**Kick-off: conveyor-bed knife cutting table**

Our buyer supplies cutting machines to upholstery, leather goods and packaging workshops. These workshops cut by hand or send work out. They need a CNC table with an oscillating knife and a conveyor bed that cuts sheet or roll stock and draws in the next length by itself. We plan 200 a year.

**Work**
- Cloth, leather, card and foam up to 20 mm thick
- Cutting area 1600 x 2500 mm
- Cutting and creasing in one job, with no tool change by the operator
- Knife at 18,000 strokes a minute; creasing force up to 200 N
- Travel at 1500 mm/s both ways; lines repeat within 0.2 mm
- Fresh stock fed at 250 mm/s or faster
- A covered sheet held down with at least 20 kPa, with nothing on top of it
- The bed carries 1000 N from a kneeling fitter

**Site**
- At most 2500 mm wide, 3800 long and 1450 high; bed 800 to 950 mm above the floor
- At most 1400 kg, for the dealers' forklifts
- 380 V three-phase, 32 A five-pin plug, at most 13 kW; air at 6 bar
- Exhaust air goes to a 75 mm duct
- Two shifts a day, indoors, in lint and dust

**Must accept**
- Tools with a 40 mm shank, and 0.63 x 6 mm blades, which customers already stock

**Safety and service**
- Stop buttons within reach at the front and both sides
- Motion stops when someone reaches into its path
- A dealer's fitter changes blades, tools and filters with hand tools

We have sheet metal, welding, machining, coating and assembly shops. Suppliers offer castings, extrusions, mouldings, forgings, grinding, plating, large-frame machining, springs, circuit boards and standard automation parts.

---

## What the brief loads

Three cases set the sizes:

- **Stopping the gantry from 1500 mm/s.** I estimate 65 kg for the gantry and 21 kg for the head.
- **Creasing at 200 N**, on a tool that stands 160 mm ahead of the beam's face.
- **A fitter's 1000 N** on a bed that must also be hollow for suction.

## Choosing what moves

| Question | Chosen | Alternative, and why it loses |
|---|---|---|
| Lengthwise motion | Gantry over a resting belt | Moving the sheet with the belt: 26 kg of felt at 10 m/s² needs 260 N. At an estimated 850 kN per unit strain, 2500 mm of belt stretches 0.76 mm, against 0.2 allowed |
| Gantry drive | Rack and pinion on both sides | A 25 mm ball screw 2700 long whirls near 450 rpm; with a 25 mm lead it must turn at 3600 |
| Cut and crease | Two stations, each with its own lift and swivel | A tool changer needs a magazine and a trip to it for every change |
| Bed | Four bonded aluminium boxes, about 39 kg each | A 20 mm steel plate of 1720 x 2960 weighs 799 kg and breaks the mass limit |

The stations stand 117 mm apart. Each has 1600 mm of travel, but they share only 1483 mm.

## Frame and gantry

Six legs and the main tubes are 80 x 80 x 5 steel. The rail pads and deck bearers are milled after welding and stress relief, in one set-up, so weld distortion does not reach the rails. A 2 mm land left between rail and rack locates both. The frame is about 3 m long, so this job goes to a large-frame machinist.

The beam is an extrusion 2040 long with walls of 10 mm or more. With I about 5.5 × 10⁶ mm⁴, the 206 N head bends it 206 × 1950³ / (48 × 70,000 × 5.5 × 10⁶) = 0.08 mm at the middle.

## Driving and stopping

Each rack drive has a 750 W servo, a 5:1 reducer and a pinion that moves 150 mm a turn. At 3000 rpm that gives 1500 mm/s.

- **Y force:** 2 × 2.4 × 5 × 0.95 / 0.0239 = 950 N rated, 2850 N peak.
- **Y stop:** 86 × 1.5² / (2 × 2850) = 34 mm, plus reaction and the motors' own inertia. The limit trips 40 mm before the buffer. The 6 mm left lasts 4 ms at full speed, a thin margin that must be tested; the Y buffers must move out by what the measured reaction and the rotors' inertia need. Each 10 kg that the light curtains and contact edges add to the gantry takes 10 × 1.5² / (2 × 2850) = 4 mm more, so the buffers must move out further to suit. Two 400 W servos would peak near 1520 N and need 64 mm.
- **X:** 475 N rated, 1425 N peak. There is no room for a long overrun, so a sensor slows the head to 250 mm/s over the last 30 mm at each end.
- **Lift:** 0.32 N m on a 5 mm lead gives 0.32 × 2π × 0.9 / 0.005 = 360 N, less 26 N of spring pull, against 200 N.
- **Lift guides:** 200 N acts 96 mm from the screw. Over blocks 42 mm apart that is 229 N a block; they are rated 1.86 kN.
- **Swivel:** 0.32 × 3 × 0.95 = 0.9 N m. A 50 N drag at half the blade's width needs 0.15.

Oversize screw holes let each pinion be set against its rack. X and Y have no holding brakes, since neither can fall; the lifts have them.

## A knife at 300 strokes a second

An eccentric of 0.75 mm gives a 1.5 mm stroke. An estimated 59 g reciprocates, so the force is 0.059 × 0.00075 × 1885² = 157 N. The link is therefore 7075 aluminium, and a counterweight balances half of what reciprocates. I estimate 7000 h for the crank bearing.

The blade goes 2 mm into the 4 mm felt, so its point stays in the felt at the top of the stroke. A sprung cap sheathes it and rides on the stock. The cap's 25 mm of travel, less 2 mm, allows 23 mm of stock.

## Belt and suction

The felt is 1700 wide on 127 mm rollers. A worm-geared servo turns the front one at 50 rpm: π × 127 × 50 / 60 = 332 mm/s, of which 300 is used. A rubber-faced bar on the gantry grips the stock, and gantry and belt advance together. Jack screws move the rear roller out by up to 50 mm.

A 9 kW blower serves four valved zones. Its 530 m³/h runs at 27 m/s through the boxes' four 42 mm bores. One zone alone would need 106 m/s, so it cannot use the full flow; a relief valve set to 30 kPa admits cooling air.

For the 1000 N load, take one rib with 140 mm of skin and floor spanning 1680 mm. It sees about 20 MPa and bends 2 mm; neighbouring ribs reduce both. The 4 mm skin between ribs works harder: a strip 140 mm wide and 140 long, loaded at its middle, sees 1000 × 140 / 4 / (140 × 4² / 6) = 94 MPa, or about 100 with its holes. 5052-H32 yields near 190.

## Pieces at 200 machines a year

| Family | Material | Process, and what it asks |
|---|---|---|
| Legs, tubes, stanchions | S235 | Sawn, drilled in jigs, welded |
| Foot, bearing and tension plates | S235 | Laser-cut flat blanks, welded |
| Skirts, panels, housings | DC01, 1.5 mm | Laser-cut, rolled or folded, coated; open edges broken by hand |
| Deck boxes | 5052 sheet, 6061 bar | Laser and saw, epoxy bonded |
| Beam | 6063-T6 | One extrusion; rail and rack seats milled |
| Saddles, carriage, slides, holders | 6061-T6 | Milled; casting tools are hard to justify at 200 to 400 a year |
| Knife barrel, cap | 7075-T6 | Turned |
| Blade rod, eccentric | 42CrMo4 | Turned and ground |
| Deck pipes | PVC | Sawn, cemented |

Guides, racks, servos, reducers, bearings, belt, blower, valves and switchgear are bought.

## Getting leads to a moving head

A cabinet in the left side holds eight drives. Leads cross the frame in a tray, then run through a 100 mm radius chain on the right and a 60 mm one behind the beam. The thickest lead is 8 mm, so the tighter bend is 7.5 diameters.

## Building it and keeping it running

1. Weld, stress-relieve, mill and paint the frame.
2. Set in the blower, deck boxes and pipes.
3. Screw rails and racks against their lands; lower the gantry; set the backlash.
4. Add the carriage and the bench-built lift unit.
5. Fit the rollers, then splice and track the belt.
6. Fit cabinet, cables, covers and tools.

Tools come out by a knurled ring nut. The blade's screw is reached through a hole in the raised cap. The filter leaves by a rear hatch. The blower is harder: it comes out through the left rear bay with the belt slackened.

## Check against the brief

- **Area:** length met, 2500 mm. Width narrowly missed: travel is 1600, but each tool's last 8.5 mm lies beyond the felt, leaving 1591.5. X must travel 8.5 mm further at each end, on longer rails and with its buffers moved out, and each tool needs its own limit at the felt's edge.
- **Cut and crease without a tool change:** met, over the shared 1483 mm. The creaser misses the rest of the knife's width, and the buyer must say whether creases are wanted there. If so, X must travel 58.5 mm further at each end instead of 8.5, on a longer beam.
- **Stock:** met, 23 mm; the raised head clears 31 mm.
- **Knife rate:** to be tested, with the crank's life; the motor is rated for 18,000 a minute.
- **Creasing:** met, 360 N less 26 N of spring pull. The lift drive's 1080 N peak must be limited, or a crash can bend the screw's bearing cap.
- **Speed:** met in X and Y. Any axis must slow before its end: at peak force the head takes 21 × 1.5² / (2 × 1425) = 17 mm to stop, before the motor's inertia is counted, so the slow 30 mm at each end of X costs little.
- **Repeatability:** to be tested.
- **Feed:** met, 300 mm/s.
- **Hold-down:** to be tested at the sheet; the relief valve opens at 30 kPa.
- **1000 N on the bed:** met for strength, about 100 MPa in the skin against 190; sag to be measured.
- **Size:** met in width and height, 2237 and 1289 mm; bed at 875. The length is 3432 as drawn, but the light curtains and contact edges can overhang the table at both ends of Y, so it must be checked against 3800 once their reach is known.
- **Mass:** met by estimate: the pieces add up to about 1250 kg against 1400, to be confirmed by weighing. What the changes listed here add must be counted too.
- **Supply:** met for plug, 6 bar air and 75 mm duct. Power missed: blower 9, servos 3.05 and 24 V supply 0.48 make 12.5 kW before losses, or 13.9 at 90% efficiency. A 7.5 kW blower would make it 12.3; its draw and suction must be tested.
- **Duty:** two-shift life to be tested. The cabinet is sealed and filtered.
- **Shanks and blades:** met for blades. A 40 mm shank fits the bore, but the ring nut holds it only by a 3 mm flange; stocked tools are to be tested. Plain shanks are missed: the sleeve needs a clamp that grips the shank itself.
- **Stops:** met at the front left. Missed along the sides: their buttons, two on each gantry end, travel with the gantry and can be over 2 m away. Each side needs a fixed pull-wire stop along its length, and the front right a button by the keypad.
- **Reaching in:** missed at the head. Light rays guard the beam, but the knife's motor reaches 151 mm ahead of the front ray, and an arm above the rear ray, 44 mm over the bed, goes unseen. The cap covers the raised blade only. Light curtains as tall as the head must replace both rays, clear of the motor and of the head's back by a distance worked out from the measured stopping time. The end boxes grow longer and taller and will sweep over the keypad and front buttons, which must move out of their path. A hand on a side cover lies outside the rays and in the way of the end boxes, so these also need contact edges that stop the gantry and give by more than its stopping distance.
- **Service:** met for blades, tools and filter.

One more weak spot is the pair of 50 mm return rollers at the ends. They bow an estimated 1.8 mm, because the deck bearers leave no room for larger ones. Belt tracking must be tested.

The model that follows has none of these changes yet. I hold its release for the stops, the light curtains, the contact edges, the shank clamp, the X travel, the Y buffers and the blower.

design.py (build123d, millimetres) builds the pieces and their assembly, and ends with product, the parts list, where each made piece names the folder of its shop programs. Its other words: bodies: what moves as one, the first standing still; joins: how the copies of a body hold; joints: a tree, each at 0 in the pose drawn; stops: copies that meet at the end of a range; loops: pins that close a linkage; couples: gears, screws, belts and cables; springs: their two ends; cables: drawn only; order: each copy with the way it comes from, and how far; show: about six seconds of the product at work; slings: cloth or cord fast to two bodies; carries: the load of its use; yearly: how many are made in a year; spec: the ratings, loads, sizes and flows of such a product; drives: what moves each axis; tools: tool points with their payload. Part 1 of 7:

FILE: design.py
"""Flatbed oscillating knife cutter, 1600 x 2500, with a conveyor bed and a two-station head.

The origin is on the floor under the middle of the table. Turned and bought pieces are built round their own axis;
plates and covers are dimensioned from the datum of the unit that they belong to (see Datums).
"""
import math

from build123d import *


# ---------------------------------------------------------------- Sizes

# Metric fasteners
PITCH = {3: 0.5, 4: 0.7, 5: 0.8, 6: 1, 8: 1.25, 10: 1.5, 12: 1.75, 24: 3}
CLEAR = {3: 3.4, 4: 4.5, 5: 5.5, 6: 6.6, 8: 9, 10: 11, 12: 13.5}
WIDE_CLEAR = 6.2  # for M5 screws into the welded frame
COUNTERBORE = {3: 6.5, 4: 8, 5: 9.5, 6: 11}
CAP_HEAD = {3: (5.5, 2.5), 4: (7, 3), 5: (8.5, 4), 6: (10, 5), 8: (13, 6)}  # diameter, key
BUTTON_HEAD = {3: (5.7, 2), 4: (7.6, 2.5), 5: (9.5, 3), 6: (10.5, 4)}  # diameter, key
HEXAGON = {4: (7, 3.2, 2.8), 5: (8, 4.7, 3.5), 6: (10, 5.2, 4), 8: (13, 6.8, 5.3), 10: (16, 8.4, 6.4), 12: (18, 10.8, 7.5)}  # flats, nut, bolt head
LEAD_IN = 0.5
SEAT_FIT = 0.01  # M7 housings lie so much under a bearing's size
PIN_FIT = 0.02  # holes that grip an m6 pin are reamed so much under its size
SHEET = 1.5
EDGE_BREAK = (0.2, 0.5)  # laser-cut edges are sanded to this before folding and coating; it is drawn on the open panels only
PANEL_HOLE = 22.3  # IEC 60947-5-1 button hole
CLINCH_HOLE = 6.4  # for an M5 clinch nut

# Welded frame
TUBE, TUBE_WALL, TUBE_R = 80, 5, 8
LEG_X, LEG_Y = 925, 1480
LEG_BOTTOM, FOOT_PLATE_T = 94, 20
FRAME_TOP, LOWER_TOP = 813, 240
FRAME_IN, FRAME_OUT = LEG_X - TUBE / 2, LEG_X + TUBE / 2
SIDE_TUBE_L = LEG_Y - TUBE
LOWER_CROSS_Y = (-LEG_Y, -740, 0, 590, LEG_Y)
PAD_X, PAD_W, PAD_T, PAD_L = 934, 90, 12, 2 * LEG_Y + TUBE
PAD_TOP = FRAME_TOP + PAD_T
PAD_STOCK, LAND_H, LAND_L = 15, 2, 2630  # the pads are milled on the welded frame; the land that is left is the datum of rail and rack
STANCHION_Y, STANCHION_W, STANCHION_T = 1380, 60, 15
STANCHION_Z = (160, 865)
OUTRIGGER_H, OUTRIGGER_WALL, OUTRIGGER_R = 40, 2.5, 4
VENT_D = 6
FRAME_EARTH = (-810, 0)
MAINS_X, MAINS_D, CABLE_CLIP_T, CABLE_CLIP_REACH = -770, 16, 1.4, 16
FOOT_D, FOOT_H, FOOT_STUD, FOOT_THREAD = 145, 56, 24, 28
FOOT_NUT_D, FOOT_NUT_H = 42, 36

# Conveyor; y from the roller's axis
BELT_TOP, BELT_W, FELT = 875, 1700, 4
ROLLER_Y = 1610  # half the distance between the rollers
ROLLER_D, ROLLER_WALL, ROLLER_L = 127, 4, 1704
ROLLER_Z = BELT_TOP - FELT - ROLLER_D / 2
ROLLER_SPIGOT, JOURNAL, WORM_BORE = 15, 30, 18
SNUB_D, SNUB_Z, SNUB_SHIM = 50, 697, (8, 14, 1)
SNUB_WALL, SNUB_AXLE = 10, 17  # thick-walled against the belt's pull, since the deck bearer leaves no room for a larger roller
SNUB_END = FRAME_IN - SNUB_SHIM[2]  # shim rings are picked to fill the gap to the legs
IDLER_Z = SNUB_Z - SNUB_D - FELT  # a third roller carries the return run clear of the blower
LEG_SETBACK = ROLLER_Y - LEG_Y
BEARING_PLATE_X, BEARING_PLATE_T = 905, 10
FLANGE_BOLTS, FLANGE_TILT = 117, 45  # UCFL206
TRACKING, TAKE_UP, REAR_REACH = (-10, 10), (-50, 5), 42  # ways of the front and rear rollers
JACK_X, JACK_Y, JACK_Z, JACK_LUG_T = 939, 62, ROLLER_Z - 6, 12
WORM_X, TORQUE_PLATE_T = 971, 6
WORM_SCREWS = [(y, z) for y in (-26.5, 26.5) for z in (-26.5, 26.5)]
TORQUE_SCREWS = [(y, 720) for y in (-20, 20)]  # from the leg's axis

# Vacuum deck and pipes
DECK_W, ZONE_L, ZONE_GAP, DECK_BAR, DECK_CORE = 1720, 740, 1, 20, 50
BOX_L = ZONE_L - ZONE_GAP
BEARER_SKIM, SHIM_T, DECK_FLOOR_T, DECK_SKIN_T, RIB_T = 1, 2, 3, 4, 3
BEARER_SEAT_L, DECK_Z = DECK_W + 10, FRAME_TOP - BEARER_SKIM + SHIM_T
ZONE_Y = [(k - 1.5) * ZONE_L for k in range(4)]
CROSS_Y = [(k - 2) * ZONE_L for k in range(5)]
RIB_Y = (-210, -70, 70, 210)
DECK_SCREW_X = (-700, 0, 700)
DECK_SCREWS = [(x, s * (BOX_L - DECK_BAR) / 2) for x in DECK_SCREW_X for s in (-1, 1)]
BEARER_SCREWS = [(x, s * (ZONE_GAP + DECK_BAR) / 2) for x in DECK_SCREW_X for s in (-1, 1)]
PORT_X, PIPE_Z, MANIFOLD_X, MANIFOLD_Z = 500, 703, 650, 310
PIPE_D, PIPE_WALL, MAIN_D, MAIN_WALL = 50, 2.4, 75, 3.6
ELBOW_SET, SOCKET_L, TEE_RUN, TEE_BRANCH, MAIN_SOCKET_L = 26, 31, 27, 39, 44
CROSS_PIPE_L, DROP_PIPE_L = LEG_X - PORT_X - 2 * ELBOW_SET, PIPE_Z - MANIFOLD_Z - 2 * ELBOW_SET
MAIN_PIPE_L, TAIL_PIPE_L = ZONE_L - 2 * TEE_RUN, 100
HOSE_Y = ZONE_Y[-1] + TEE_RUN + TAIL_PIPE_L
BLOWER_Y, BLOWER_TRAY_T, MOUNT_H, BLOWER_PORT_X, BLOWER_PORT_Y = 295, 6, 30, 150, 225
BLOWER_Z = LOWER_TOP - TUBE + MOUNT_H
BLOWER_FEET = [(x, y) for x in (-240, 240) for y in (-40, 180)]
AIR_UNIT_X, AIR_UNIT_SCREWS = -600, [(-75, 0), (75, 0)]
FILTER_L, PORT_THREAD, PORT_PITCH = 340, 75.18, 2.309  # ISO 228 G2 1/2
FILTER_PIPE_Y = BLOWER_Y + BLOWER_PORT_Y + FILTER_L - MAIN_SOCKET_L
SILENCER_L, CUFF_L = 380, 45
EXHAUST_Y, EXHAUST_L, HOSE_D, HOSE_CLIP_W = BLOWER_Y + BLOWER_PORT_Y + SILENCER_L, 665, MAIN_D + 8, 12
CLIP_SCREWS, CLIP_TOP = [(-50, 0), (50, 0)], 44

# Covers; y from the roller's axis
SKIRT_X, SKIRT_Y, SKIRT_R = 1085, 40, 65
SKIRT_BOTTOM, SKIRT_TOP, NOTCH_Z, NOTCH_X, PLATE_SEAM = 157, 637, 581, 1012, 0.5
SKIRT_END = ROLLER_Y - STANCHION_Y
SKIRT_POST_D, SKIRT_POST_L, SKIRT_PIN_D, SKIRT_PIN_L = 20, LEG_SETBACK - TUBE / 2 - SKIRT_Y - SHEET, 8, 6
SKIRT_POSTS = [(s * LEG_X, z) for s in (-1, 1) for z in (300, 480)]
SEAM_SCREW, SEAM_SCREW_Z, CORNER_SCREW_Z, COVER_SCREW_Z, UPPER_COVER_SCREW_Z = 15, (180, 580), 400, 624, 830
STANCHION_X = SKIRT_X - SHEET - STANCHION_T / 2
OUTRIGGER_L = STANCHION_X - STANCHION_T / 2 - FRAME_OUT
TRAY_BACK = (130, 636)
SOCKETS, SOCKET_SCREWS = [(-969, 609), (-917, 609)], [(-15, -3.5), (15, -3.5)]
MAINS_INLET, INLET_SCREW_PITCH, AIR_INLET = (620, 330), 60, (530, 330)  # in the rear skirt
INLET_BOX_W, INLET_BOX_D, GLAND_X, SKIRT_EARTH = 84, 60, (-9, 19), (810, 300)
EXHAUST, EXHAUST_BOLTS, EXHAUST_FLANGE_T = (BLOWER_PORT_X, MANIFOLD_Z), 110, 2
HATCH, HATCH_W, HATCH_H, HATCH_LAP = (-310, 360), 540, 290, 25
HATCH_SCREWS = [(HATCH[0] + x, HATCH[1] + s * (HATCH_H - HATCH_LAP) / 2) for x in (-240, 0, 240) for s in (-1, 1)]
SPACER_L, SPACER_D, SPACER_WALL = 8, 12, 3
PANEL_X, PANEL_Y, PANEL_R, PANEL_END = 1105, SKIRT_Y - SPACER_L - SHEET, 75, 230
PANEL_BOTTOM, PANEL_TOP, PANEL_EAR, PANEL_EAR_X, PANEL_TIP_R = 208, 545, 627, 998, 32
PANEL_SLANT = (PANEL_TOP - PANEL_BOTTOM) * math.tan(math.radians(45))
CENTRE_PANEL_X, CORNER_PANEL_X, PANEL_LIP = 353, 918, (-551, 280)
LEFT_STUDS = [(-985, 250), (-985, 500), (-700, 500), (-1003, 570)]
RIGHT_STUDS = [(985, 250), (985, 500), (700, 250), (1003, 570)]
CENTRE_STUDS = [(-300, 500), (550, 500), (300, 250), (-550, 250)]
DOOR_W, DOOR_H, DOOR_Z, DOORWAY = 1100, 390, 412.5, (1040, 320)
DOOR_RIM, DOOR_SCREW_PITCH = (DOOR_W - 20, DOOR_H - 20), 240  # the line of the screws
DOOR_SCREWS = [(k * DOOR_SCREW_PITCH, DOOR_Z + s * DOOR_RIM[1] / 2) for k in (-2, 0, 2) for s in (-1, 1)]
CABINET_DOOR_SCREWS = DOOR_SCREWS + [(k * DOOR_SCREW_PITCH, DOOR_Z + s * DOOR_RIM[1] / 2) for k in (-1, 1) for s in (-1, 1)] + [(s * DOOR_RIM[0] / 2, DOOR_Z) for s in (-1, 1)]
CABINET_DOOR_T, DOOR_GAP, DOOR_SEAL_T, SEAL_W = 2, 2, 3, 16
MAIN_SWITCH = (-595, 480)
HOUSING_IN, HOUSING_TOP, HOUSING_FRONT, HOUSING_BACK = FRAME_IN - SHEET, 869, -85, 170
HOUSING_R, HOUSING_CREASE, NARROW_OUT, WIDE_OUT = 30, 731, 1080, 1120
HOUSING_SCREWS = [(y, 652) for y in (-20, 20)]  # from the leg's axis
FRONT_STOP, KEYPAD, KEYPAD_LEAD_X, BUTTONS = (-1007, -20), (1010, -18), 75, [(960, 75), (1025, 75)]
SIDE_PLATE_T, SIDE_PLATE_TOP, SIDE_PLATE_OUT, SIDE_PLATE_L = 3, 873, 957, 2990
SIDE_PLATE_SCREW_Y, SIDE_PLATE_SCREW_Z = (-230, 230), 855  # on each deck box
COVER_IN, COVER_OUT, COVER_L = 1062, 1098.5, 2 * (ROLLER_Y - HOUSING_BACK - SHEET)
COVER_SCREWS = [(s * y, COVER_SCREW_Z) for s in (-1, 1) for y in (SEAM_SCREW, STANCHION_Y - SEAM_SCREW)]
UPPER_COVER_SCREWS = [(y, UPPER_COVER_SCREW_Z) for y, _ in COVER_SCREWS]

# Rack drives: helical, module 1.5, 150 a turn
MODULE, TOOTH_PITCH, PINION_TEETH, BACKLASH = 1.5, 5, 30, 0.08
HELIX = math.acos(math.pi * MODULE / TOOTH_PITCH)
PRESSURE = math.atan(math.tan(math.radians(20)) / math.cos(HELIX))
PINION_R = PINION_TEETH * TOOTH_PITCH / (2 * math.pi)
PINION_HUB_Z, PINION_Z, PINION_W, PINION_KEY_Z, PINION_KEY_L = 5, 13, 20, 16, 20  # from the reducer's face
RACK_W, RACK_PITCH_LINE, RACK_HOLE, RACK_SCREW_PITCH = 24, 20.5, 7.5, 125
REDUCER_L, REDUCER_PILOT, REDUCER_BOLTS, REDUCER_SHAFT = 80, 40, 52, 14
BIG_SERVO = (80, 115, 70, 90, 6.6, 19)  # flange, length, pilot, bolt circle, hole, shaft
LIFT_SERVO = (40, 108, 30, 46, 4.5, 8)
SWIVEL_SERVO = (40, 78, 30, 46, 4.5, 8)
SERVO_PLUG = 14  # from the encoder end, and out from the case

# Profile rails: width, height, screw pitch, hole, counterbore, its depth. Blocks: height, gap, width, length, steel length, hole pitches, thread, depth
RAIL_20, BLOCK_20 = (20, 17.5, 60, 6, 9.5, 8.5), (30, 4.6, 44, 77.5, 50.5, 36, 32, 5, 6)
RAIL_15, BLOCK_15 = (15, 15, 60, 4.5, 7.5, 5.3), (28, 4.3, 34, 61.4, 39.4, 26, 26, 4, 5)
RAIL_9, BLOCK_9 = (9, 6.5, 20, 3.5, 6, 3.5), (10, 2, 20, 28.9, 18.9, 10, 15, 3, 3)

# Y axis; heights on the gantry and head are from the top of the belt
Y_TRAVEL, GANTRY_Y = 2500, -265
Y_RAIL_L, Y_RACK_L, Y_RACK_X = 2860, 2700, 965.5
Y_PINION_X = Y_RACK_X + RACK_PITCH_LINE + PINION_R
Y_BLOCKS, SADDLE_L, SADDLE_X = (-70, 70), 220, (900, 1048.5)
SADDLE_BOTTOM = PAD_TOP + BLOCK_20[0] - BELT_TOP
SADDLE_TOP = SADDLE_BOTTOM + 12
UPRIGHT_X, UPRIGHT_T, SUPPORT_L, SEAT_Z, SEAT_X = 971, 12, 130, 26, (946, 1050)
UPRIGHT_LOWER_SCREWS = [(UPRIGHT_X, y) for y in (-40, 0, 40)]
UPRIGHT_UPPER_SCREWS = [(UPRIGHT_X, y) for y in (-56, -20, 20, 56)]
BEAM_SCREWS, BEAM_DOWEL = [(x, y) for x in (955, 1000) for y in (-14, 14)], (988, 0)
BRACKET_SCREWS = [(x, y) for x in (-11, 25) for y in (-52, 52)]  # from the pinion's axis
BRACKET_H = SADDLE_BOTTOM + BELT_TOP - FRAME_TOP
Y_PLUG_Z = SADDLE_BOTTOM - BRACKET_H - REDUCER_L - BIG_SERVO[1] + SERVO_PLUG
SUPPORT_COVER_SCREWS = [(y, SADDLE_BOTTOM + 6) for y in (-40, 40)]
STOP_L, STOP_W, STOP_T, STOP_LUG, STOP_H, STOP_SCREWS, BUFFER_H, BUFFER_Z = 88, 22, 10, (51, 63), 42, (16, 74), 8, 34
FLAG_L, FLAG_W, FLAG_SCREWS, FLAG_SINK, SENSOR_GAP = 36, 12, (-10, 10), 4.3, 1.5
Y_STOP_X, Y_TRIP, Y_OVERRUN = 960, 2, 42  # past the end of travel: the limit trips, the buffer is met; braking from full speed takes 38
Y_STOP_Y = Y_TRAVEL / 2 + SADDLE_L / 2 + Y_OVERRUN + BUFFER_H - STOP_LUG[0]
Y_SENSORS = [(Y_STOP_X, y) for y in (-67, 67)]
Y_FLAGS = [(Y_STOP_X - 1, s * (Y_TRAVEL / 2 + Y_SENSORS[1][1] + Y_TRIP + FLAG_L / 2)) for s in (-1, 1)]

# Beam and X axis; y from the middle of the beam
BEAM_L, BEAM_D, BEAM_BOTTOM, BEAM_TOP = 2040, 90, 38, 143
BEAM_STOCK = 1  # left on the front and the top; the seats of rails and rack are milled through it, and their walls are the datums
BEAM_FACE, BEAM_CROWN = -BEAM_D / 2 - BEAM_STOCK, BEAM_TOP + BEAM_STOCK
BEAM_PORTS = [(y, z) for y in (-34, 34) for z in (BEAM_BOTTOM + 11, BEAM_TOP - 11)]
X_TRAVEL, HEAD_X = 1600, 8
X_RAIL_L = 1730
X_RAIL_Z, X_BLOCKS = (53, 128), (-32, 32)
X_RACK_L, X_RACK_Y = 1930, 3.5
RAIL_SEAT_W, RACK_SEAT_W = RAIL_15[0] + 1, RACK_W
RAIL_SEATS, RACK_SEAT = [(0, z + 0.5) for z in X_RAIL_Z], (0, X_RACK_Y - RACK_SEAT_W / 2)
X_STOP_X, X_STOP_Z = 889, 77
X_FLAGS = [(s * 898, 25) for s in (-1, 1)]  # an X sensor meets one 32 before the buffer, and the drive brakes to 250 a second within 22
BEAM_EARTH = (990, 64)
END_BLOCK_T, END_BLOCK_WAY_Z = 38, 92
END_BOX_X, END_BOX_PLATE_T, END_BOX_W, END_BOX_L, END_BOX_H, END_BOX_Z, END_BOX_R = BEAM_L / 2 + END_BLOCK_T, 6, 30, 390, 110, 87, 10
END_BOX_Y = 40  # its middle; the tail reaches behind the chain tray and the feed clamp
END_BOX_BUTTON, END_BOX_POSTS, END_BOX_STRIP_Z, STRIP_SCREWS = 22, [(-120, 0), (120, 0)], -36, (-22, 22)
BARRIER_L, BARRIERS = 30, [(s * (END_BOX_L / 2 - 16), -43) for s in (-1, 1)]  # two rays cross the bed 44 above it, ahead of the beam and behind it
HOOD_SCREWS = [(x, 25) for x in (988, 1008)]
CLAMP_STROKE, CLAMP_X, CLAMP_Y, CLAMP_BAR_L, CLAMP_BAR_W, CLAMP_BAR_T, CLAMP_PAD_T = 32, 600, 76, 1600, 25, 12, 4
TRAY_BRACKET_X, TRAY_BRACKET_Z, TRAY_BRACKET_T = (-CLAMP_X, 0, CLAMP_X), 54, 4
TRAY_BRACKET_SCREWS = [(x, 98) for x in (-18, 18)]
CYLINDER_SCREWS = [(x, y) for x in (-13, 13) for y in (-13, 13)]  # ISO 21287, bore 25

# Energy chains
CHAIN_W, CHAIN_H, CHAIN_PITCH, CHAIN_SCREWS, CHAIN_WALL = 57, 30, 40, [(-12, -12), (-12, 12)], 1.5
TRAY_T, TRAY_W, TRAY_H = 2, 70, 28
X_CHAIN_Y, X_CHAIN_R, X_CHAIN_LOOP, X_TRAY = 135, 60, 437, (-930, 960)
Y_CHAIN_X, Y_CHAIN_END, Y_CHAIN_R, Y_CHAIN_LOOP, Y_TRAY = 1013, 150, 100, 877, (-1560, 40)
HANGER_T, HANGER_BEND, HANGER_END, HANGER_SCREWS = 8, 12, 90, [(Y_CHAIN_X + x, SADDLE_BOTTOM + 6) for x in (-14, 14)]
HANGER_FOOT = LOWER_TOP + TRAY_T + 2 * Y_CHAIN_R + CHAIN_H - BELT_TOP

# Head; y from the front face of the beam
PLATE_T = 10
CARRIAGE_W, CARRIAGE_Z, CARRIAGE_BACK = 260, (31, 182), -BLOCK_15[0]
LIFT_BACK = CARRIAGE_BACK - PLATE_T
LIFT_FACE = LIFT_BACK - PLATE_T
LIFT_Z = (51, 284)
LIFT_PLATE_SCREWS = [(s * 105.5, z) for s in (-1, 1) for z in (88, 146)]
LIFT_PLATE_DOWELS = [(s * 72, 100) for s in (-1, 1)]
DOWEL_SLOT = (9, 5.03)  # the left dowel places the lift plate; the right one only squares it, in a slot
SHELF_Z, SHELF_TOP, SHELF_BACK, SHELF_NOTCH, SHELF_EARTH = 168, 180, 215, (-30, 148), (25, 204.5)
SHELF_SCREWS = [(x, SHELF_Z + 6) for x in (-80, -45, 45, 80)]
X_PINION_Y = BEAM_D / 2 + X_RACK_Y - RACK_PITCH_LINE - PINION_R
X_SENSORS = [(s * 110, BEAM_D / 2 + X_FLAGS[0][1]) for s in (-1, 1)]
PINION_GUARDS, PINION_GUARD_SCREWS = [(x, 0) for x in (-47.5, 47.5)], [(0, -4), (0, 16)]
DRIVE_PLATE_W, DRIVE_PLATE_Y, DRIVE_EAR_X, DRIVE_EAR_TOP = 76, (-26, 36), (31, 55), SHELF_TOP + 8
HEAD_W, HEAD_TOP, HEAD_HEM, HEAD_FRONT, HEAD_SEAM = 298, 409, 246, -51, -35
LIFT_COVER_W, LIFT_COVER_FRONT = 172, -130.5
HEAD_POST, HEAD_POST_D = (17, 75), 12
HEAD_POST_L = HEAD_TOP - SHEET - SHELF_TOP
HEAD_COVER_SCREWS = [(x, SHELF_Z + 6) for x in (-10, 55, 110)]
TOOL_SOCKET = (-22, 348)
HEAD_BOARD, HEAD_BOARD_SIZE, HEAD_BOARD_HOLES = (-48, 116), (150, 56), [(x, y) for x in (-70, 10, 70) for y in (-24, 24)]
HEAD_PLUGS = {"X limit 1": (-56, -18), "Index 1": (-42, -18), "Lift home 1": (-28, -18), "Pointer": (-14, -18), "Lift home 2": (20, -18), "Index 2": (34, -18), "X limit 2": (48, -18),
              "Tool 1": (-50, 15), "Tool 2": (-25, 15), "Trunk": (30, 15)}  # on the head board
BOARD_T, BOARD_POST = 1.6, 8
POINTER_D, POINTER_Y, POINTER_Z, POINTER_SCREWS, POINTER_LEAD_Z = 12, -64, (55, 69), [(x, 62) for x in (-6, 6)], 95

# Tool station; x from its middle
STATION_X, LIFT_LEAD = 58.5, 5
LIFT_RAIL_X, LIFT_RAIL_Z, LIFT_RAIL_L, LIFT_BLOCK_Z = 31.5, 145, 180, (164, 206)
SLIDE_Z, SLIDE_TOP, SLIDE_BACK, SLIDE_EAR, SLIDE_FRONT, LEDGE_Z = 143, 215, LIFT_FACE - BLOCK_9[0], 7.5, -84, 163
SCREW_Y = -64
NUT_FLANGE_T, NUT_L, NUT_SINK = 8, 30, 3.5
FOOT_POCKET_W, FOOT_POCKET_Y, FOOT_POCKET_H = 33, SCREW_Y - 13, 11  # the slide comes down over the screw foot
NUT_SCREWS = [(x, y) for x in (-11.3, 11.3) for y in (-11.3, 11.3)]
SCREW_FOOT_SCREWS = [(x, LIFT_Z[0] + 5) for x in (-11, 11)]
THRUST_Z, THRUST_SEAT_Z, THRUST_TOP, THRUST_CAP_T, COUPLING_Z = 226, 229, 243, 3, 256
THRUST_NIP = 0.3  # the bearing pair stands so far out of its block, so that the cap bears on it alone
THRUST_SCREWS = [(x, THRUST_Z + 5) for x in (-16, 16)]
THRUST_CAP_SCREWS = [(x, SCREW_Y + y) for x in (-16, 16) for y in (-11, 11)]
MOTOR_PLATE_TOP, MOTOR_PLATE_FRONT = LIFT_Z[1] + PLATE_T, -86
MOTOR_PLATE_SCREWS = [(x, LIFT_BACK - PLATE_T / 2) for x in (-88, -28, 28, 88)]
LIFT_SENSOR_Z = 205
LEAD_WAY_Y, LEAD_WAY_D, LEAD_LOOP_Z = -62, 22, 252  # the swivel leads drop through the motor plate and hang in a loop
SPRING_X, SPRING_Y, SPRING_Z, SPRING_D, SPRING_WIRE = 18, -93, 169, 9, 1.1
SPRING_TOP, SPRING_COILS, SPRING_FREE, SPRING_TENSION = 394, 170, 202, 6  # wound with 6 N in it: pulls 9 N when raised, 26 N at full depth
SPRING_L = SPRING_TOP - SPRING_Z - 4
MAST_W, MAST_T, MAST_R, MAST_PLAY, MAST_Z = 50, 10, 3, 0.2, (MOTOR_PLATE_TOP - 2, SPRING_TOP + 8)
MAST_Y = MOTOR_PLATE_FRONT + MAST_T / 2
MAST_SCREWS, MAST_ANCHORS = [(s * 15, MAST_Y) for s in (-1, 1)], [(s * SPRING_X, SPRING_TOP) for s in (-1, 1)]
TOOL_Y, HOLDER_W = -160, 68
HOLDER_SCREWS = [(x, -103) for x in (-10, 10)]
SWIVEL_BEARING, SWIVEL_BEARING_Z = (45, 58, 7), (152, 208)  # 6809
BELT_PITCH, SMALL_TEETH, LARGE_TEETH, SWIVEL_CENTRES, SWIVEL_BELT_Z, SWIVEL_BELT_W = 3, 18, 54, 52.7, 217.5, 9  # HTD 3M-219
SWIVEL_Y = TOOL_Y + SWIVEL_CENTRES
BRIDGE_TOP, BRIDGE_SCREWS = 243, [(x, SWIVEL_Y + y) for x in (-27.5, 27.5) for y in (-10, 10)]
STAY_D, STAY_X, STAY_Y = 5, 28.5, 22  # from the tool's axis
GUARD_TOP, GUARD_SCREWS = 228, [(x, TOOL_Y - 26) for x in (-26, 26)]
INDEX_Z, INDEX_GAP, INDEX_BRACKET_T, INDEX_SCREWS = 233, 0.5, 2, [(y, 201) for y in (-146, -134)]
SHANK_D, SLEEVE_COLLAR, SLEEVE_TOP, TOOL_FLANGE_T, TOOL_PIN_Z = 40, (228, 238), 246, 3, 242.5  # 40 H7 tool bore
SLEEVE_THREAD, RING_THREAD, PULLEY_SEAT = (45, 1), (50, 1), 45.5
COLLAR_D, COLLAR_FLATS = 52, 50
INDEX_FLAT = 23  # from the sleeve's axis; the index sensor lets go over this flat, and not over the spanner's
WHEEL_BOTTOM, TIP_Z = TOOL_POINTS_Z = 71, 88  # lifts up; the blade at the bottom of its stroke, flush with the sole of its cap
LIFT_TRAVELS = [z + FELT for z in TOOL_POINTS_Z]  # both slides run 92; the controller stops each tool at the underside of the felt
CUT_DEPTH = 2  # into the felt, so that the point stays in it through its whole stroke

# Oscillating knife; x and y from the tool's axis
THROW, LINK_L, WRIST_Z = 0.75, 20, 284
CRANK_Z = WRIST_Z + LINK_L + THROW
ROD_D, ROD_FIT, ROD_Z, ROD_PIN, ROD_PIN_Z, ROD_WAY = 6, 0.03, (113, 268), (3.02, 16), 140, 8  # an oversize pin in a ground 3 hole
SHOULDER_D, SHOULDER_L, SHOULDER_THREAD = 4, 6, 7  # M3 shoulder screw
DISC, DISC_H, DISCS = (4.2, 8, 0.4), 0.45, 3  # DIN 2093 A 8, 0.6 high when free: 210 N as fitted, against 115 N of the rod's inertia
CROSSHEAD_FLOOR, CROSSHEAD_D, CROSSHEAD_STEM, CLEVIS_Z, CLEVIS_PLAY = ROD_Z[1] + SHOULDER_L - DISCS * DISC_H, 14, 11, WRIST_Z - 6, 0.2
WRIST_BUSH = (4, 8, 6)
BLADE_T, BLADE_W, BLADE_EDGE, BLADE_TOP, SLIT_W = 0.63, 5.95, 25, TIP_Z + 35, 0.7  # cuts stock to 23 thick
BLADE_COLLAR_D, BLADE_SCREW_Z = 11, 118
NOSE_D, NOSE_Z, NOSE_TOP, KEY_NOTCH, BARREL_TOP = 32, 116, 165, 5, 274
NOSE_BUSH_D, NOSE_BUSH_Z, NOSE_SCREW_Z, NOSE_BUSH_FLAT, STEER_Z = 20, (125, 145), 131, 9, ROD_PIN_Z - 3
ROD_BUSH, ROD_BUSH_Z = (ROD_D, 10, 10), 256
NECK_BEARING, NECK_BEARING_Z = (17, 26, 5), (254, 265)  # 6803
NECK_THREAD, NECK_NUT_Z, NECK_NUT_D, NECK_NUT_SLOT = (17, 1), NECK_BEARING_Z[1] + NECK_BEARING[2], 23, (3, 1.2)
CRANK_BEARING = (10, 22, 6)  # 6900
OUTBOARD_BEARING, OUTBOARD_Y, ECCENTRIC_END, ECCENTRIC_SET, SHAFT_FLAT = (6, 19, 6), 5, -11, -7.5, 2  # 626
PLUG_PRESS, PLUG_RELIEF, PLUG_RECESS, PLUG_HEAD_Y = 0.04, 15, 22, 18  # the outboard seat runs right through the case, for the anvil, and is plugged
CAM_SHOULDER_D, WEIGHT_D, WEIGHT_END, WEIGHT_OFFSET = 12.6, 20, -4, -2  # the hub balances what turns and half of what reciprocates
CRANK_BORE, FLANGE_SPIGOT, LINK_WAY, LINK_WAY_TOP, OIL_HOLE_Z = 32, 2.5, (30, 9), 298, 289
CASE_W, CASE_Z, CASE_TOP, CASE_SET_Z, MOTOR_FLANGE_T = 40, 264, 325, 269, 5
FLANGE_SCREWS = [(x, CRANK_Z + z) for x in (-16.5, 16.5) for z in (-15.5, 15.5)]
KNIFE_MOTOR_SCREWS = (-11, 11)
DRIVER_FRONT, DRIVER_TOP, DRIVER_FLOOR, DRIVER_LID_T, MOTOR_LEAD_Y = -76, 370, 4, 5, -58
DRIVER_SCREWS, DRIVER_LID_SCREWS = [(x, 8) for x in (-9, 9)], [(0, -70), (0, 16)]
FORK_Z, FORK_SCREWS = (274, 285), [(y, 279.5) for y in (6, 14)]
CAP_Z, CAP_TRAVEL, CAP_SOLE_T, CAP_SPIGOT_D, CAP_SPIGOT_TOP, CAP_HOLE_Z = (TIP_Z, 122), BLADE_EDGE, 2.5, 34.4, 138, 101
CAP_PIN_Z, CAP_PIN_L, DOG_D, DOG_L, CAP_SLOT_Y = 119.5, 5, 2, 1.5, 14  # ISO 4028 M3
CAP_SPRING_D, CAP_SPRING_WIRE, CAP_SPRING_COILS, CAP_SPRING_FREE = 38.5, 1.7, 4, 57  # 5 N at first touch, 14 N at full travel

# Creasing tool
WHEEL_D, WHEEL_W, FORK_SHOULDER, FORK_STEM_D, FORK_SET_Z, KNOB_Z = 26, 10, 112, 20, 122, 267
WHEEL_Z = WHEEL_BOTTOM + WHEEL_D / 2
BODY_FLAT, BODY_FLAT_Z = 17, (FORK_SHOULDER - 1, 132)
STEM_FLAT, STEM_FLAT_L = 8.5, 12
WHEEL_BUSH, AXLE_D, AXLE_L = (6, 10, WHEEL_W), 5.97, 28

# Cabinet; u to the right and v up on its backplate
CABINET_W, CABINET_H, CABINET_D, CABINET_Y = 1260, 345, 250, -STANCHION_Y / 2
BACKPLATE_T = 4
CABINET_BACK = -(SPACER_L + BACKPLATE_T + SHEET)
CABINET_X = -(SKIRT_X - 5) + CABINET_D + CABINET_BACK
DOOR_IN = SKIRT_X + DOOR_GAP + CABINET_X
CABINET_SCREW_Y = (-450, 450)  # from the middle of a side tube
BACKPLATE, BACKPLATE_STUDS = (1100, 280, BACKPLATE_T), [(u, v) for u in (-535, 535) for v in (-90, 135)]
BACKPLATE_V = 20
DRIVE_U, DRIVE_V, DRIVE_SCREWS = [-420 + 55 * k for k in range(8)], 50, [(0, -84), (0, 84)]
CONTROLLER, CONTROLLER_SCREWS = (100, 85), [(-76, 0), (76, 0)]
RELAY_BOARD, RELAY_BOARD_SIZE = (340, 95), (240, 84)
RELAY_BOARD_HOLES = [(u, v) for u in (-115, 0, 115) for v in (-37, 37)]
RELAY_PLUGS = {"Controller": (-95, -24), "Supply": (-20, -24), "Valves": (20, -24), "Loads": (95, -24)}
DIN_RAIL, DIN_RAIL_L, DIN_SCREWS = (270, -35), 560, [(-240, 0), (240, 0)]
SHORT_RAIL, SHORT_RAIL_L, SHORT_RAIL_SCREWS = (505, 70), 80, [(-32, 0), (32, 0)]
DUCT_V, DUCT_W, DUCT_L, DUCT_SCREWS = -CABINET_H / 2 + SHEET, 60, 940, (-400, 400)
DUCT_U, DUCT_OUT = 20, 140
TRUNK_U, FRONT_WAY_U, EARTH_STUD, DOOR_EARTH = -520, 550, (590, -60), (500, -105)
CABLE_WAY, CABLE_WAYS = (120, 40, 8), [(u, 26 - CABINET_H / 2) for u in (TRUNK_U, FRONT_WAY_U)]
TRUNK_Y, TRUNK_TRAY_Z = CABINET_Y - TRUNK_U, LOWER_TOP - TUBE_R - TRAY_H
VENTS, FAN_W, FAN_BORE, FAN_T, FILTER_SEAT = [(400, -70), (-400, 80)], 120, 114, 25, 4  # in the door: the fan draws room air in low, and it leaves high, by the drives
FAN_SCREWS = [(a, b) for a in (-52.5, 52.5) for b in (-52.5, 52.5)]
CABINET_SEAL_T, ENTRY_FOAM_T = 5, 10

# ---------------------------------------------------------------- Features

WAY = {"x": Vector(1, 0, 0), "y": Vector(0, 1, 0), "z": Vector(0, 0, 1)}
RIGHT, LEFT, BACK, FORWARD, UP, DOWN = (1, 0, 0), (-1, 0, 0), (0, 1, 0), (0, -1, 0), (0, 0, 1), (0, 0, -1)
ORIGIN = [(0, 0)]
ON_BASE = (Align.CENTER, Align.CENTER, Align.MIN)
CUT = Mode.SUBTRACT


def point(axis, level, uv):
    """The point at a level along an axis; uv are its other two coordinates, in the order x, y, z."""
    u, v = uv
    return {"x": (level, u, v), "y": (u, level, v), "z": (u, v, level)}[axis]


def pose(origin, z=UP, x=None):
    """A place whose z points the given way."""
    return Plane(origin, x_dir=x or (BACK if z[0] else RIGHT), z_dir=z).location


def on(way, level, points):
    """Places at the points of a face that looks the given way."""
    axis = "xyz"[[abs(c) for c in way].index(1)]
    return [pose(point(axis, level, uv), way) for uv in points]


def around(centres, points):
    return [(a + u, b + v) for a, b in centres for u, v in points]


def corners(width, height):
    return [(u * width / 2, v * height / 2) for u in (-1, 1) for v in (-1, 1)]


def bolt_circle(d, count=4, start=45):
    return [polar(d / 2, math.radians(start + 360 * k / count)) for k in range(count)]


def polar(r, angle):
    return r * math.cos(angle), r * math.sin(angle)


def row(length, pitch, end=8):
    """Evenly spaced places about the middle of a length."""
    count = int((length - 2 * end) // pitch) + 1
    return [(k - (count - 1) / 2) * pitch for k in range(count)]


def outline(points):
    """A polygon; a third number on a point is that corner's radius."""
    if sum(a[0] * b[1] - b[0] * a[1] for a, b in zip(points, points[1:] + points[:1])) < 0:
        points = points[::-1]
    with BuildSketch() as sketch:
        Polygon(*[p[:2] for p in points], align=None)
        for p in points:
            if len(p) > 2:
                fillet(sketch.vertices().sort_by_distance((*p[:2], 0))[0], p[2])
    return sketch.sketch


def oblong(u0, u1, v0, v1, r=0):
    return outline([(u, v, r) if r else (u, v) for u, v in ((u0, v0), (u1, v0), (u1, v1), (u0, v1))])


def window(middle, width, height, r):
    u, v = middle
    return oblong(u - width / 2, u + width / 2, v - height / 2, v + height / 2, r)


def slots(points, length, width, angle=0):
    with BuildSketch() as sketch:
        with Locations(*points):
            SlotOverall(length, width, rotation=angle)
    return sketch.sketch


def mirrored(points):
    """An outline that is symmetric about u = 0, from its right half."""
    return points + [(-p[0], *p[1:]) for p in points[::-1]]


def folded(points, t):
    """Section of a folded sheet. The points trace one face, with the metal on their right; a third number is an inside radius other than t."""
    ways = [(Vector(*b[:2]) - Vector(*a[:2])).normalized() for a, b in zip(points, points[1:])]
    near, far = [], []
    for p, a, b in zip(points, ways[:1] + ways, ways + ways[-1:]):
        mitre = Vector(a.Y + b.Y, -a.X - b.X) * (t / (1 + a.dot(b)))
        r, turn = p[2] if len(p) > 2 else t, a.cross(b).Z
        radii = ((), ()) if abs(turn) < 1e-9 else ((r + t,), (r,)) if turn < 0 else ((r,), (r + t,))
        near.append((*p[:2], *radii[0]))
        far.append((p[0] + mitre.X, p[1] + mitre.Y, *radii[1]))
    return outline(near + far[::-1])


def prism(sketch, axis, a, b, mode=Mode.ADD):
    """A sketch extruded along an axis from level a to level b."""
    low = min(a, b)
    plane = {"x": Plane.YZ.offset(low), "y": Plane.XZ.offset(-low), "z": Plane.XY.offset(low)}[axis]
    extrude(plane * sketch, amount=abs(b - a), dir=WAY[axis], mode=mode)


def block(x0, x1, y0, y1, z0, z1, mode=Mode.ADD):
    with Locations(((x0 + x1) / 2, (y0 + y1) / 2, (z0 + z1) / 2)):
        Box(abs(x1 - x0), abs(y1 - y0), abs(z1 - z0), mode=mode)


def mouths(points, axis, a, b):
    return Locations(*on(tuple(WAY[axis] * math.copysign(1, b - a)), a, points))


def boss(d, points, axis, a, b, mode=Mode.ADD):
    with mouths(points, axis, a, b):
        Cylinder(d / 2, abs(b - a), align=ON_BASE, mode=mode)


def holes(d, points, axis, a, b):
    boss(d, points, axis, a, b, CUT)


def countersink(d, small, points, axis, a, b):
    with mouths(points, axis, a, b):
        Cone(d / 2, small / 2, (d - small) / 2, align=ON_BASE, mode=CUT)


def seats(d, points, axis, a, b):
    """Fitting bores with a lead-in at their mouth a."""
    holes(d, points, axis, a, b)
    countersink(d + 2 * LEAD_IN, d, points, axis, a, b)


def tapped(m, points, axis, a, b):
    """Blind threads from a to b, drilled three pitches deeper."""
    holes(m, points, axis, a, b)
    holes(m - PITCH[m], points, axis, b, b + math.copysign(3 * PITCH[m], b - a))


def counterbored(m, points, axis, a, b, depth):
    holes(CLEAR[m], points, axis, a, b)
    holes(COUNTERBORE[m], points, axis, a, a + math.copysign(depth, b - a))


def countersunk(m, points, axis, a, b):
    holes(CLEAR[m], points, axis, a, b)
    countersink(2.24 * m, CLEAR[m], points, axis, a, b)


def hexagon(flats, a, b, mode=Mode.ADD):
    prism(outline([polar(flats / math.sqrt(3), k * math.pi / 3) for k in range(6)]), "z", a, b, mode)


def turned(profile, mode=Mode.ADD):
    """A profile of (diameter, z) revolved about z; a third number chamfers that corner."""
    with BuildSketch() as section:
        add(outline([(p[0] / 2, p[1]) for p in profile]))
        for p in profile:
            if len(p) > 2:
                chamfer(section.vertices().sort_by_distance((p[0] / 2, p[1], 0))[0], p[2])
    revolve(Plane.XZ * section.sketch, Axis.Z, mode=mode)


def sand_edges(sheet, t):
    """Breaks the cut edges of a sheet on both faces, but for round holes, which screws and fittings cover."""
    cut = sheet.faces().filter_by(lambda face: 2 * face.area < 1.1 * t * sum(edge.length for edge in face.edges()))
    rims = {edge for face in cut for edge in face.edges() if not edge.is_closed}
    chamfer([edge for face in sheet.faces() if face not in cut for edge in face.edges() if edge in rims], EDGE_BREAK[0])


def box_section(w, h, wall, r):
    with BuildSketch() as section:
        RectangleRounded(w, h, r)
        RectangleRounded(w - 2 * wall, h - 2 * wall, r - wall, mode=CUT)
    return section.sketch


def wrapped(wheels, grow):
    """The outline of a band round wheels (u, v, radius), listed anticlockwise, grown by a thickness."""
    normals = [math.atan2(b[1] - a[1], b[0] - a[0]) - math.acos((a[2] - b[2]) / math.dist(a[:2], b[:2])) for a, b in zip(wheels, wheels[1:] + wheels[:1])]
    rim = lambda wheel, angle: Vector(*wheel[:2]) + Vector(*polar(wheel[2] + grow, angle))
    with BuildSketch() as band:
        with BuildLine():
            for k, wheel in enumerate(wheels):
                arrive, leave = normals[k - 1], normals[k]
                ThreePointArc(rim(wheel, arrive), rim(wheel, arrive + (leave - arrive) % math.tau / 2), rim(wheel, leave))
                Line(rim(wheel, leave), rim(wheels[(k + 1) % len(wheels)], leave))
        make_face()
    return band.sketch


def block_screws(size, along="u"):
    """The four tapped holes of a guide block that runs along u or v."""
    return corners(*(size[5:7] if along == "u" else size[6:4:-1]))


LAND_X = LEG_X + RAIL_20[0] / 2, Y_RACK_X
Y_RAIL_SCREWS = [(LEG_X, y) for y in row(Y_RAIL_L, RAIL_20[2])]
Y_RACK_SCREWS = [(Y_RACK_X + RACK_HOLE, y) for y in row(Y_RACK_L, RACK_SCREW_PITCH)]
Y_STOP_SCREWS = [(Y_STOP_X, s * (Y_STOP_Y + y)) for s in (-1, 1) for y in STOP_SCREWS]
Y_BLOCK_SCREWS = around([(LEG_X, y) for y in Y_BLOCKS], block_screws(BLOCK_20, "v"))
X_RAIL_SCREWS = [(x, z) for z in X_RAIL_Z for x in row(X_RAIL_L, RAIL_15[2])]
X_RACK_SCREWS = [(x, X_RACK_Y - RACK_HOLE) for x in row(X_RACK_L, RACK_SCREW_PITCH)]
X_STOP_SCREWS = [(s * (X_STOP_X + x), X_STOP_Z) for s in (-1, 1) for x in STOP_SCREWS]
X_BLOCK_SCREWS = around([(x, z) for z in X_RAIL_Z for x in X_BLOCKS], block_screws(BLOCK_15))
STATIONS_X = [(-STATION_X, 0), (STATION_X, 0)]
LIFT_RAIL_SCREWS = [(s * LIFT_RAIL_X, LIFT_RAIL_Z + z) for s in (-1, 1) for z in row(LIFT_RAIL_L, RAIL_9[2])]
LIFT_BLOCKS = [(s * LIFT_RAIL_X, z) for s in (-1, 1) for z in LIFT_BLOCK_Z]
LIFT_BLOCK_SCREWS = around(LIFT_BLOCKS, block_screws(BLOCK_9, "v"))
INLET_SCREWS = corners(INLET_SCREW_PITCH, INLET_SCREW_PITCH)
RAIL_SCREWS = around([DIN_RAIL], DIN_SCREWS) + around([SHORT_RAIL], SHORT_RAIL_SCREWS)
SMALL_SERVO_SCREWS = bolt_circle(LIFT_SERVO[3])
FLANGE_UNIT_BOLTS = around([(0, ROLLER_Z)], bolt_circle(FLANGE_BOLTS, 2, -FLANGE_TILT))

# ---------------------------------------------------------------- Frame


def leg_tube(snub_z):
    prism(box_section(TUBE, TUBE, TUBE_WALL, TUBE_R), "z", LEG_BOTTOM + FOOT_PLATE_T, FRAME_TOP)
    holes(CLEAR[8], [(0, snub_z)], "x", -TUBE / 2, 0)
    holes(16, [(0, snub_z)], "x", TUBE / 2, 0)  # lets the snub roller's screw and its key in


def make_middle_leg():
    with BuildPart() as leg:
        leg_tube(IDLER_Z)
    return leg.part


def make_corner_leg():
    with BuildPart() as leg:
        leg_tube(SNUB_Z)
        holes(5, HOUSING_SCREWS, "x", -TUBE / 2, 0)
        holes(5, TORQUE_SCREWS, "x", TUBE / 2, 0)
        holes(12, [(JACK_X - LEG_X, JACK_Z)], "y", -TUBE / 2, TUBE / 2)  # takes the tail of a jack screw
    return leg.part


def make_upper_side_tube():
    with BuildPart() as tube:
        prism(box_section(TUBE, TUBE, TUBE_WALL, TUBE_R), "y", -SIDE_TUBE_L / 2, SIDE_TUBE_L / 2)
        holes(VENT_D, ORIGIN, "z", -TUBE / 2, 0)
    return tube.part


def make_lower_side_tube():
    with BuildPart() as tube:
        prism(box_section(TUBE, TUBE, TUBE_WALL, TUBE_R), "y", -SIDE_TUBE_L / 2, SIDE_TUBE_L / 2)
        holes(VENT_D, ORIGIN, "z", -TUBE / 2, 0)
        holes(5, [(0, y) for y in CABINET_SCREW_Y], "z", TUBE / 2, 0)
    return tube.part


def make_deck_bearer():  # its seat is milled in one set-up with the rail pads
    with BuildPart() as tube:
        prism(box_section(TUBE, TUBE, TUBE_WALL, TUBE_R), "x", -FRAME_IN, FRAME_IN)
        holes(VENT_D, ORIGIN, "z", -TUBE / 2, 0)
        block(-BEARER_SEAT_L / 2, BEARER_SEAT_L / 2, -TUBE, TUBE, TUBE / 2 - BEARER_SKIM, TUBE, CUT)
        holes(5, BEARER_SCREWS, "z", TUBE / 2, 0)
    return tube.part


def make_lower_cross_tube():
    with BuildPart() as tube:
        prism(box_section(TUBE, TUBE, TUBE_WALL, TUBE_R), "x", -FRAME_IN, FRAME_IN)
        holes(VENT_D, ORIGIN, "z", -TUBE / 2, 0)
        holes(5, around([(MANIFOLD_X, 0)], CLIP_SCREWS) + around([(AIR_UNIT_X, 0)], AIR_UNIT_SCREWS) + [FRAME_EARTH, (MAINS_X + CABLE_CLIP_REACH, 0)], "z", TUBE / 2, 0)
    return tube.part

def make_rail_pad(side=1):  # carries Y rail, rack, a limit flag and a stop; two lengths meet on the middle leg, for the mill's travel
    own = lambda points: [(x, y) for x, y in points if y * side > 0]
    with BuildPart() as pad:
        block(PAD_X - PAD_W / 2, PAD_X + PAD_W / 2, 0, side * PAD_L / 2, 0, PAD_T)
        block(*LAND_X, 0, side * LAND_L / 2, PAD_T, PAD_T + LAND_H)
        holes(5, own(Y_RAIL_SCREWS + Y_RACK_SCREWS), "z", PAD_T, 0)
        holes(6, own(Y_STOP_SCREWS), "z", PAD_T, 0)
        holes(4, own(around(Y_FLAGS, [(0, y) for y in FLAG_SCREWS])), "z", PAD_T, 0)
    return pad.part


def make_mirrored_rail_pad():
    return make_rail_pad(-1)


def make_foot_plate():
    with BuildPart() as plate:
        prism(oblong(-TUBE / 2, TUBE / 2, -TUBE / 2, TUBE / 2, TUBE_R), "z", 0, FOOT_PLATE_T)
        holes(FOOT_STUD, ORIGIN, "z", FOOT_PLATE_T, 0)
    return plate.part


def make_foot():
    with BuildPart() as foot:
        turned([(0, 0), (FOOT_D, 0, 1), (FOOT_D, 34, 1.5), (128, 34), (122, 44), (65, 44), (65, FOOT_H, 2), (0, FOOT_H)])
        tapped(FOOT_STUD, ORIGIN, "z", FOOT_H, FOOT_H - FOOT_THREAD)
    return foot.part


def make_foot_nut():  # round lock nut with a hole for a hook spanner
    with BuildPart() as nut:
        turned([(FOOT_STUD, 0, 1), (FOOT_NUT_D, 0, 1), (FOOT_NUT_D, FOOT_NUT_H, 1), (FOOT_STUD, FOOT_NUT_H, 1)])
        holes(6.5, [(0, FOOT_NUT_H / 2)], "y", FOOT_NUT_D / 2, FOOT_NUT_D / 2 - 5)
    return nut.part


def roller_plate(way, reach=0):
    """The roller slides in from the end, and its bearing's bolts run in slots."""
    rear, top, (out, back) = LEG_SETBACK - TUBE / 2, HOUSING_TOP - SHEET, way
    with BuildPart() as plate:
        prism(outline([(rear, 700), (rear, top, 5), (-72 - reach, top, 25), (-72 - reach, 745, 10), (0, 700, 10)]), "x", 0, BEARING_PLATE_T)
        prism(slots([(back - 100, ROLLER_Z)], 200 + 36, 36), "x", 0, BEARING_PLATE_T, CUT)
        prism(slots(around(FLANGE_UNIT_BOLTS, [((out + back) / 2, 0)]), back - out + CLEAR[12], CLEAR[12]), "x", 0, BEARING_PLATE_T, CUT)
    return plate.part


def make_bearing_plate():
    return roller_plate(TRACKING)


def make_tension_plate():  # its slots stretch the belt 1.2 %
    return roller_plate(TAKE_UP, REAR_REACH)


def make_jack_lug():
    with BuildPart() as lug:
        root = BEARING_PLATE_X + BEARING_PLATE_T - JACK_X
        prism(outline([(root, -13), (15, -13, 4), (15, 13, 4), (root, 13)]), "z", 0, JACK_LUG_T)
        holes(10, ORIGIN, "z", JACK_LUG_T, 0)
    return lug.part


def make_outrigger():
    with BuildPart() as tube:
        prism(box_section(STANCHION_W, OUTRIGGER_H, OUTRIGGER_WALL, OUTRIGGER_R), "x", 0, OUTRIGGER_L)
        holes(VENT_D, [(OUTRIGGER_L / 2, 0)], "z", -OUTRIGGER_H / 2, 0)
    return tube.part


def make_stanchion():  # carries the skirts and the side cover
    with BuildPart() as bar:
        block(-STANCHION_T / 2, STANCHION_T / 2, -STANCHION_W / 2, STANCHION_W / 2, *STANCHION_Z)
        holes(5, [(s * SEAM_SCREW, z) for s in (-1, 1) for z in (*SEAM_SCREW_Z, CORNER_SCREW_Z, COVER_SCREW_Z, UPPER_COVER_SCREW_Z)], "x", STANCHION_T / 2, -STANCHION_T / 2)
        holes(14, [(0, IDLER_Z)], "x", STANCHION_T / 2, -STANCHION_T / 2)  # lets the key reach the middle snub roller's screw
    return bar.part


def make_skirt_post():  # an end skirt slides over its pin and lies on its shoulder
    tip = SKIRT_POST_L + SKIRT_PIN_L
    with BuildPart() as post:
        turned([(0, 0), (SKIRT_POST_D, 0, 1), (SKIRT_POST_D, SKIRT_POST_L, LEAD_IN), (SKIRT_PIN_D, SKIRT_POST_L), (SKIRT_PIN_D, tip, 2), (0, tip)])
    return post.part


def make_blower_tray(sanded=True):  # hangs under two cross tubes
    with BuildPart() as tray:
        prism(oblong(-280, 280, -BLOWER_Y, BLOWER_Y, 10), "z", -BLOWER_TRAY_T, 0)
        prism(oblong(-170, 170, -215, 215, 30), "z", -BLOWER_TRAY_T, 0, CUT)
        holes(CLEAR[8], BLOWER_FEET, "z", 0, -BLOWER_TRAY_T)
        if sanded:
            sand_edges(tray, BLOWER_TRAY_T)
    return tray.part


def chain_tray(start, end, screws=CHAIN_SCREWS, sanded=False):
    """A channel along x; a chain's fixed end is bolted at x = 0."""
    with BuildPart() as tray:
        prism(folded([(TRAY_W / 2, TRAY_H), (TRAY_W / 2, 0), (-TRAY_W / 2, 0), (-TRAY_W / 2, TRAY_H)], TRAY_T), "x", start, end)
        if screws:
            holes(CLEAR[4], screws, "z", TRAY_T, 0)
        if sanded:
            sand_edges(tray, TRAY_T)
    return tray.part


def make_y_chain_tray():
    return chain_tray(*Y_TRAY)


def make_trunk_tray():  # takes the cables across the frame
    return chain_tray(-FRAME_IN, FRAME_IN, [])


def make_x_chain_tray(sanded=True):
    return chain_tray(*X_TRAY, sanded=sanded)


# ---------------------------------------------------------------- Vacuum deck


def make_deck_shim():  # its gauge is picked to bring the deck to height
    with BuildPart() as shim:
        prism(oblong(-DECK_W / 2, DECK_W / 2, -25, 25, 3), "z", 0, SHIM_T)
        holes(WIDE_CLEAR, BEARER_SCREWS, "z", SHIM_T, 0)
    return shim.part


def make_deck_floor():
    with BuildPart() as floor:
        block(-DECK_W / 2, DECK_W / 2, -BOX_L / 2, BOX_L / 2, 0, DECK_FLOOR_T)
        holes(WIDE_CLEAR, DECK_SCREWS, "z", DECK_FLOOR_T, 0)
        holes(PIPE_D, [(PORT_X, 0)], "z", DECK_FLOOR_T, 0)
    return floor.part


def make_deck_skin():  # the screw heads lie sunk in the large holes
    with BuildPart() as skin:
        with BuildSketch():
            Rectangle(DECK_W, BOX_L)
            with GridLocations(56, 70, 29, 10):
                Circle(2, mode=CUT)
            with Locations(*DECK_SCREWS):
                Circle(6, mode=CUT)
        extrude(amount=DECK_SKIN_T)
    return skin.part


def make_deck_cross_bar():
    with BuildPart() as bar:
        block(-DECK_W / 2, DECK_W / 2, -DECK_BAR / 2, DECK_BAR / 2, 0, DECK_CORE)
        holes(WIDE_CLEAR, [(x, 0) for x in DECK_SCREW_X], "z", DECK_CORE, 0)
    return bar.part


def make_deck_side_bar():
    with BuildPart() as bar:
        block(-DECK_BAR / 2, DECK_BAR / 2, DECK_BAR - BOX_L / 2, BOX_L / 2 - DECK_BAR, 0, DECK_CORE)
        tapped(5, [(y, SIDE_PLATE_SCREW_Z - DECK_Z - DECK_FLOOR_T) for y in SIDE_PLATE_SCREW_Y], "x", DECK_BAR / 2, -2)
    return bar.part


def make_deck_rib():
    length = DECK_W - 2 * DECK_BAR - 1
    with BuildPart() as rib:
        block(-length / 2, length / 2, -RIB_T / 2, RIB_T / 2, 0, DECK_CORE)
        holes(32, [(x, DECK_CORE / 2) for x in row(length, 100, 40)], "y", -RIB_T / 2, RIB_T / 2)
    return rib.part


def make_deck_flange():
    tip = PIPE_Z + ELBOW_SET - DECK_Z
    with BuildPart() as flange:
        turned([(42, tip, LEAD_IN), (PIPE_D, tip, 1), (PIPE_D, -8), (78, -8, 1), (78, 0), (PIPE_D - 0.4, 0), (PIPE_D - 0.4, DECK_FLOOR_T, LEAD_IN), (42, DECK_FLOOR_T, LEAD_IN)])
    return flange.part


def ring(bore, outside, length):
    with BuildPart() as tube:
        boss(outside, ORIGIN, "z", 0, length)
        holes(bore, ORIGIN, "z", 0, length)
    return tube.part


def make_cross_pipe():
    return ring(PIPE_D - 2 * PIPE_WALL, PIPE_D, CROSS_PIPE_L)


def make_drop_pipe():
    return ring(PIPE_D - 2 * PIPE_WALL, PIPE_D, DROP_PIPE_L)


def make_manifold_pipe():
    return ring(MAIN_D - 2 * MAIN_WALL, MAIN_D, MAIN_PIPE_L)


def make_filter_pipe():
    return ring(MAIN_D - 2 * MAIN_WALL, MAIN_D, HOSE_Y - FILTER_PIPE_Y)


def make_tail_pipe():
    return ring(MAIN_D - 2 * MAIN_WALL, MAIN_D, TAIL_PIPE_L)


# ---------------------------------------------------------------- Conveyor


def make_roller_tube():
    return ring(ROLLER_D - 2 * ROLLER_WALL, ROLLER_D, ROLLER_L)


def make_roller_end():  # its rim guides the belt
    spigot = ROLLER_D - 2 * ROLLER_WALL - 0.4
    with BuildPart() as end:
        turned([(JOURNAL, -ROLLER_SPIGOT, 1), (spigot, -ROLLER_SPIGOT, 1), (spigot, 0), (138, 0, 1), (138, 12, 1.5), (76, 12), (76, 30, 1), (JOURNAL, 30, 1)])
    return end.part


def make_stub_shaft():  # 30 h7 journal
    with BuildPart() as shaft:
        turned([(0, -ROLLER_SPIGOT), (JOURNAL - 0.02, -ROLLER_SPIGOT, 1), (JOURNAL - 0.02, 106, 1), (0, 106)])
    return shaft.part


def make_drive_shaft():  # 30 h7 journal; DIN 6885 keyway for the gearbox
    shoulder = WORM_X - ROLLER_L / 2
    with BuildPart() as shaft:
        turned([(0, -ROLLER_SPIGOT), (JOURNAL - 0.02, -ROLLER_SPIGOT, 1), (JOURNAL - 0.02, shoulder, 1), (WORM_BORE - 0.02, shoulder), (WORM_BORE - 0.02, shoulder + 60, 1), (0, shoulder + 60)])
        prism(slots([(0, shoulder + 30)], 40, 6, 90), "x", WORM_BORE / 2 - 3.5, WORM_BORE / 2, CUT)
    return shaft.part


def make_torque_plate():  # ties the gearbox to the leg
    with BuildPart() as plate:
        prism(outline([(-42, ROLLER_Z + 42, 12), (42, ROLLER_Z + 42, 12), (LEG_SETBACK + 32, 745, 10), (LEG_SETBACK + 32, 708, 5), (60, 708, 10), (-42, ROLLER_Z - 42, 12)]), "x", 0, TORQUE_PLATE_T)
        holes(44, [(0, ROLLER_Z)], "x", 0, TORQUE_PLATE_T)
        holes(CLEAR[6], around([(0, ROLLER_Z)], WORM_SCREWS), "x", 0, TORQUE_PLATE_T)
        holes(WIDE_CLEAR, around([(LEG_SETBACK, 0)], TORQUE_SCREWS), "x", 0, TORQUE_PLATE_T)
    return plate.part
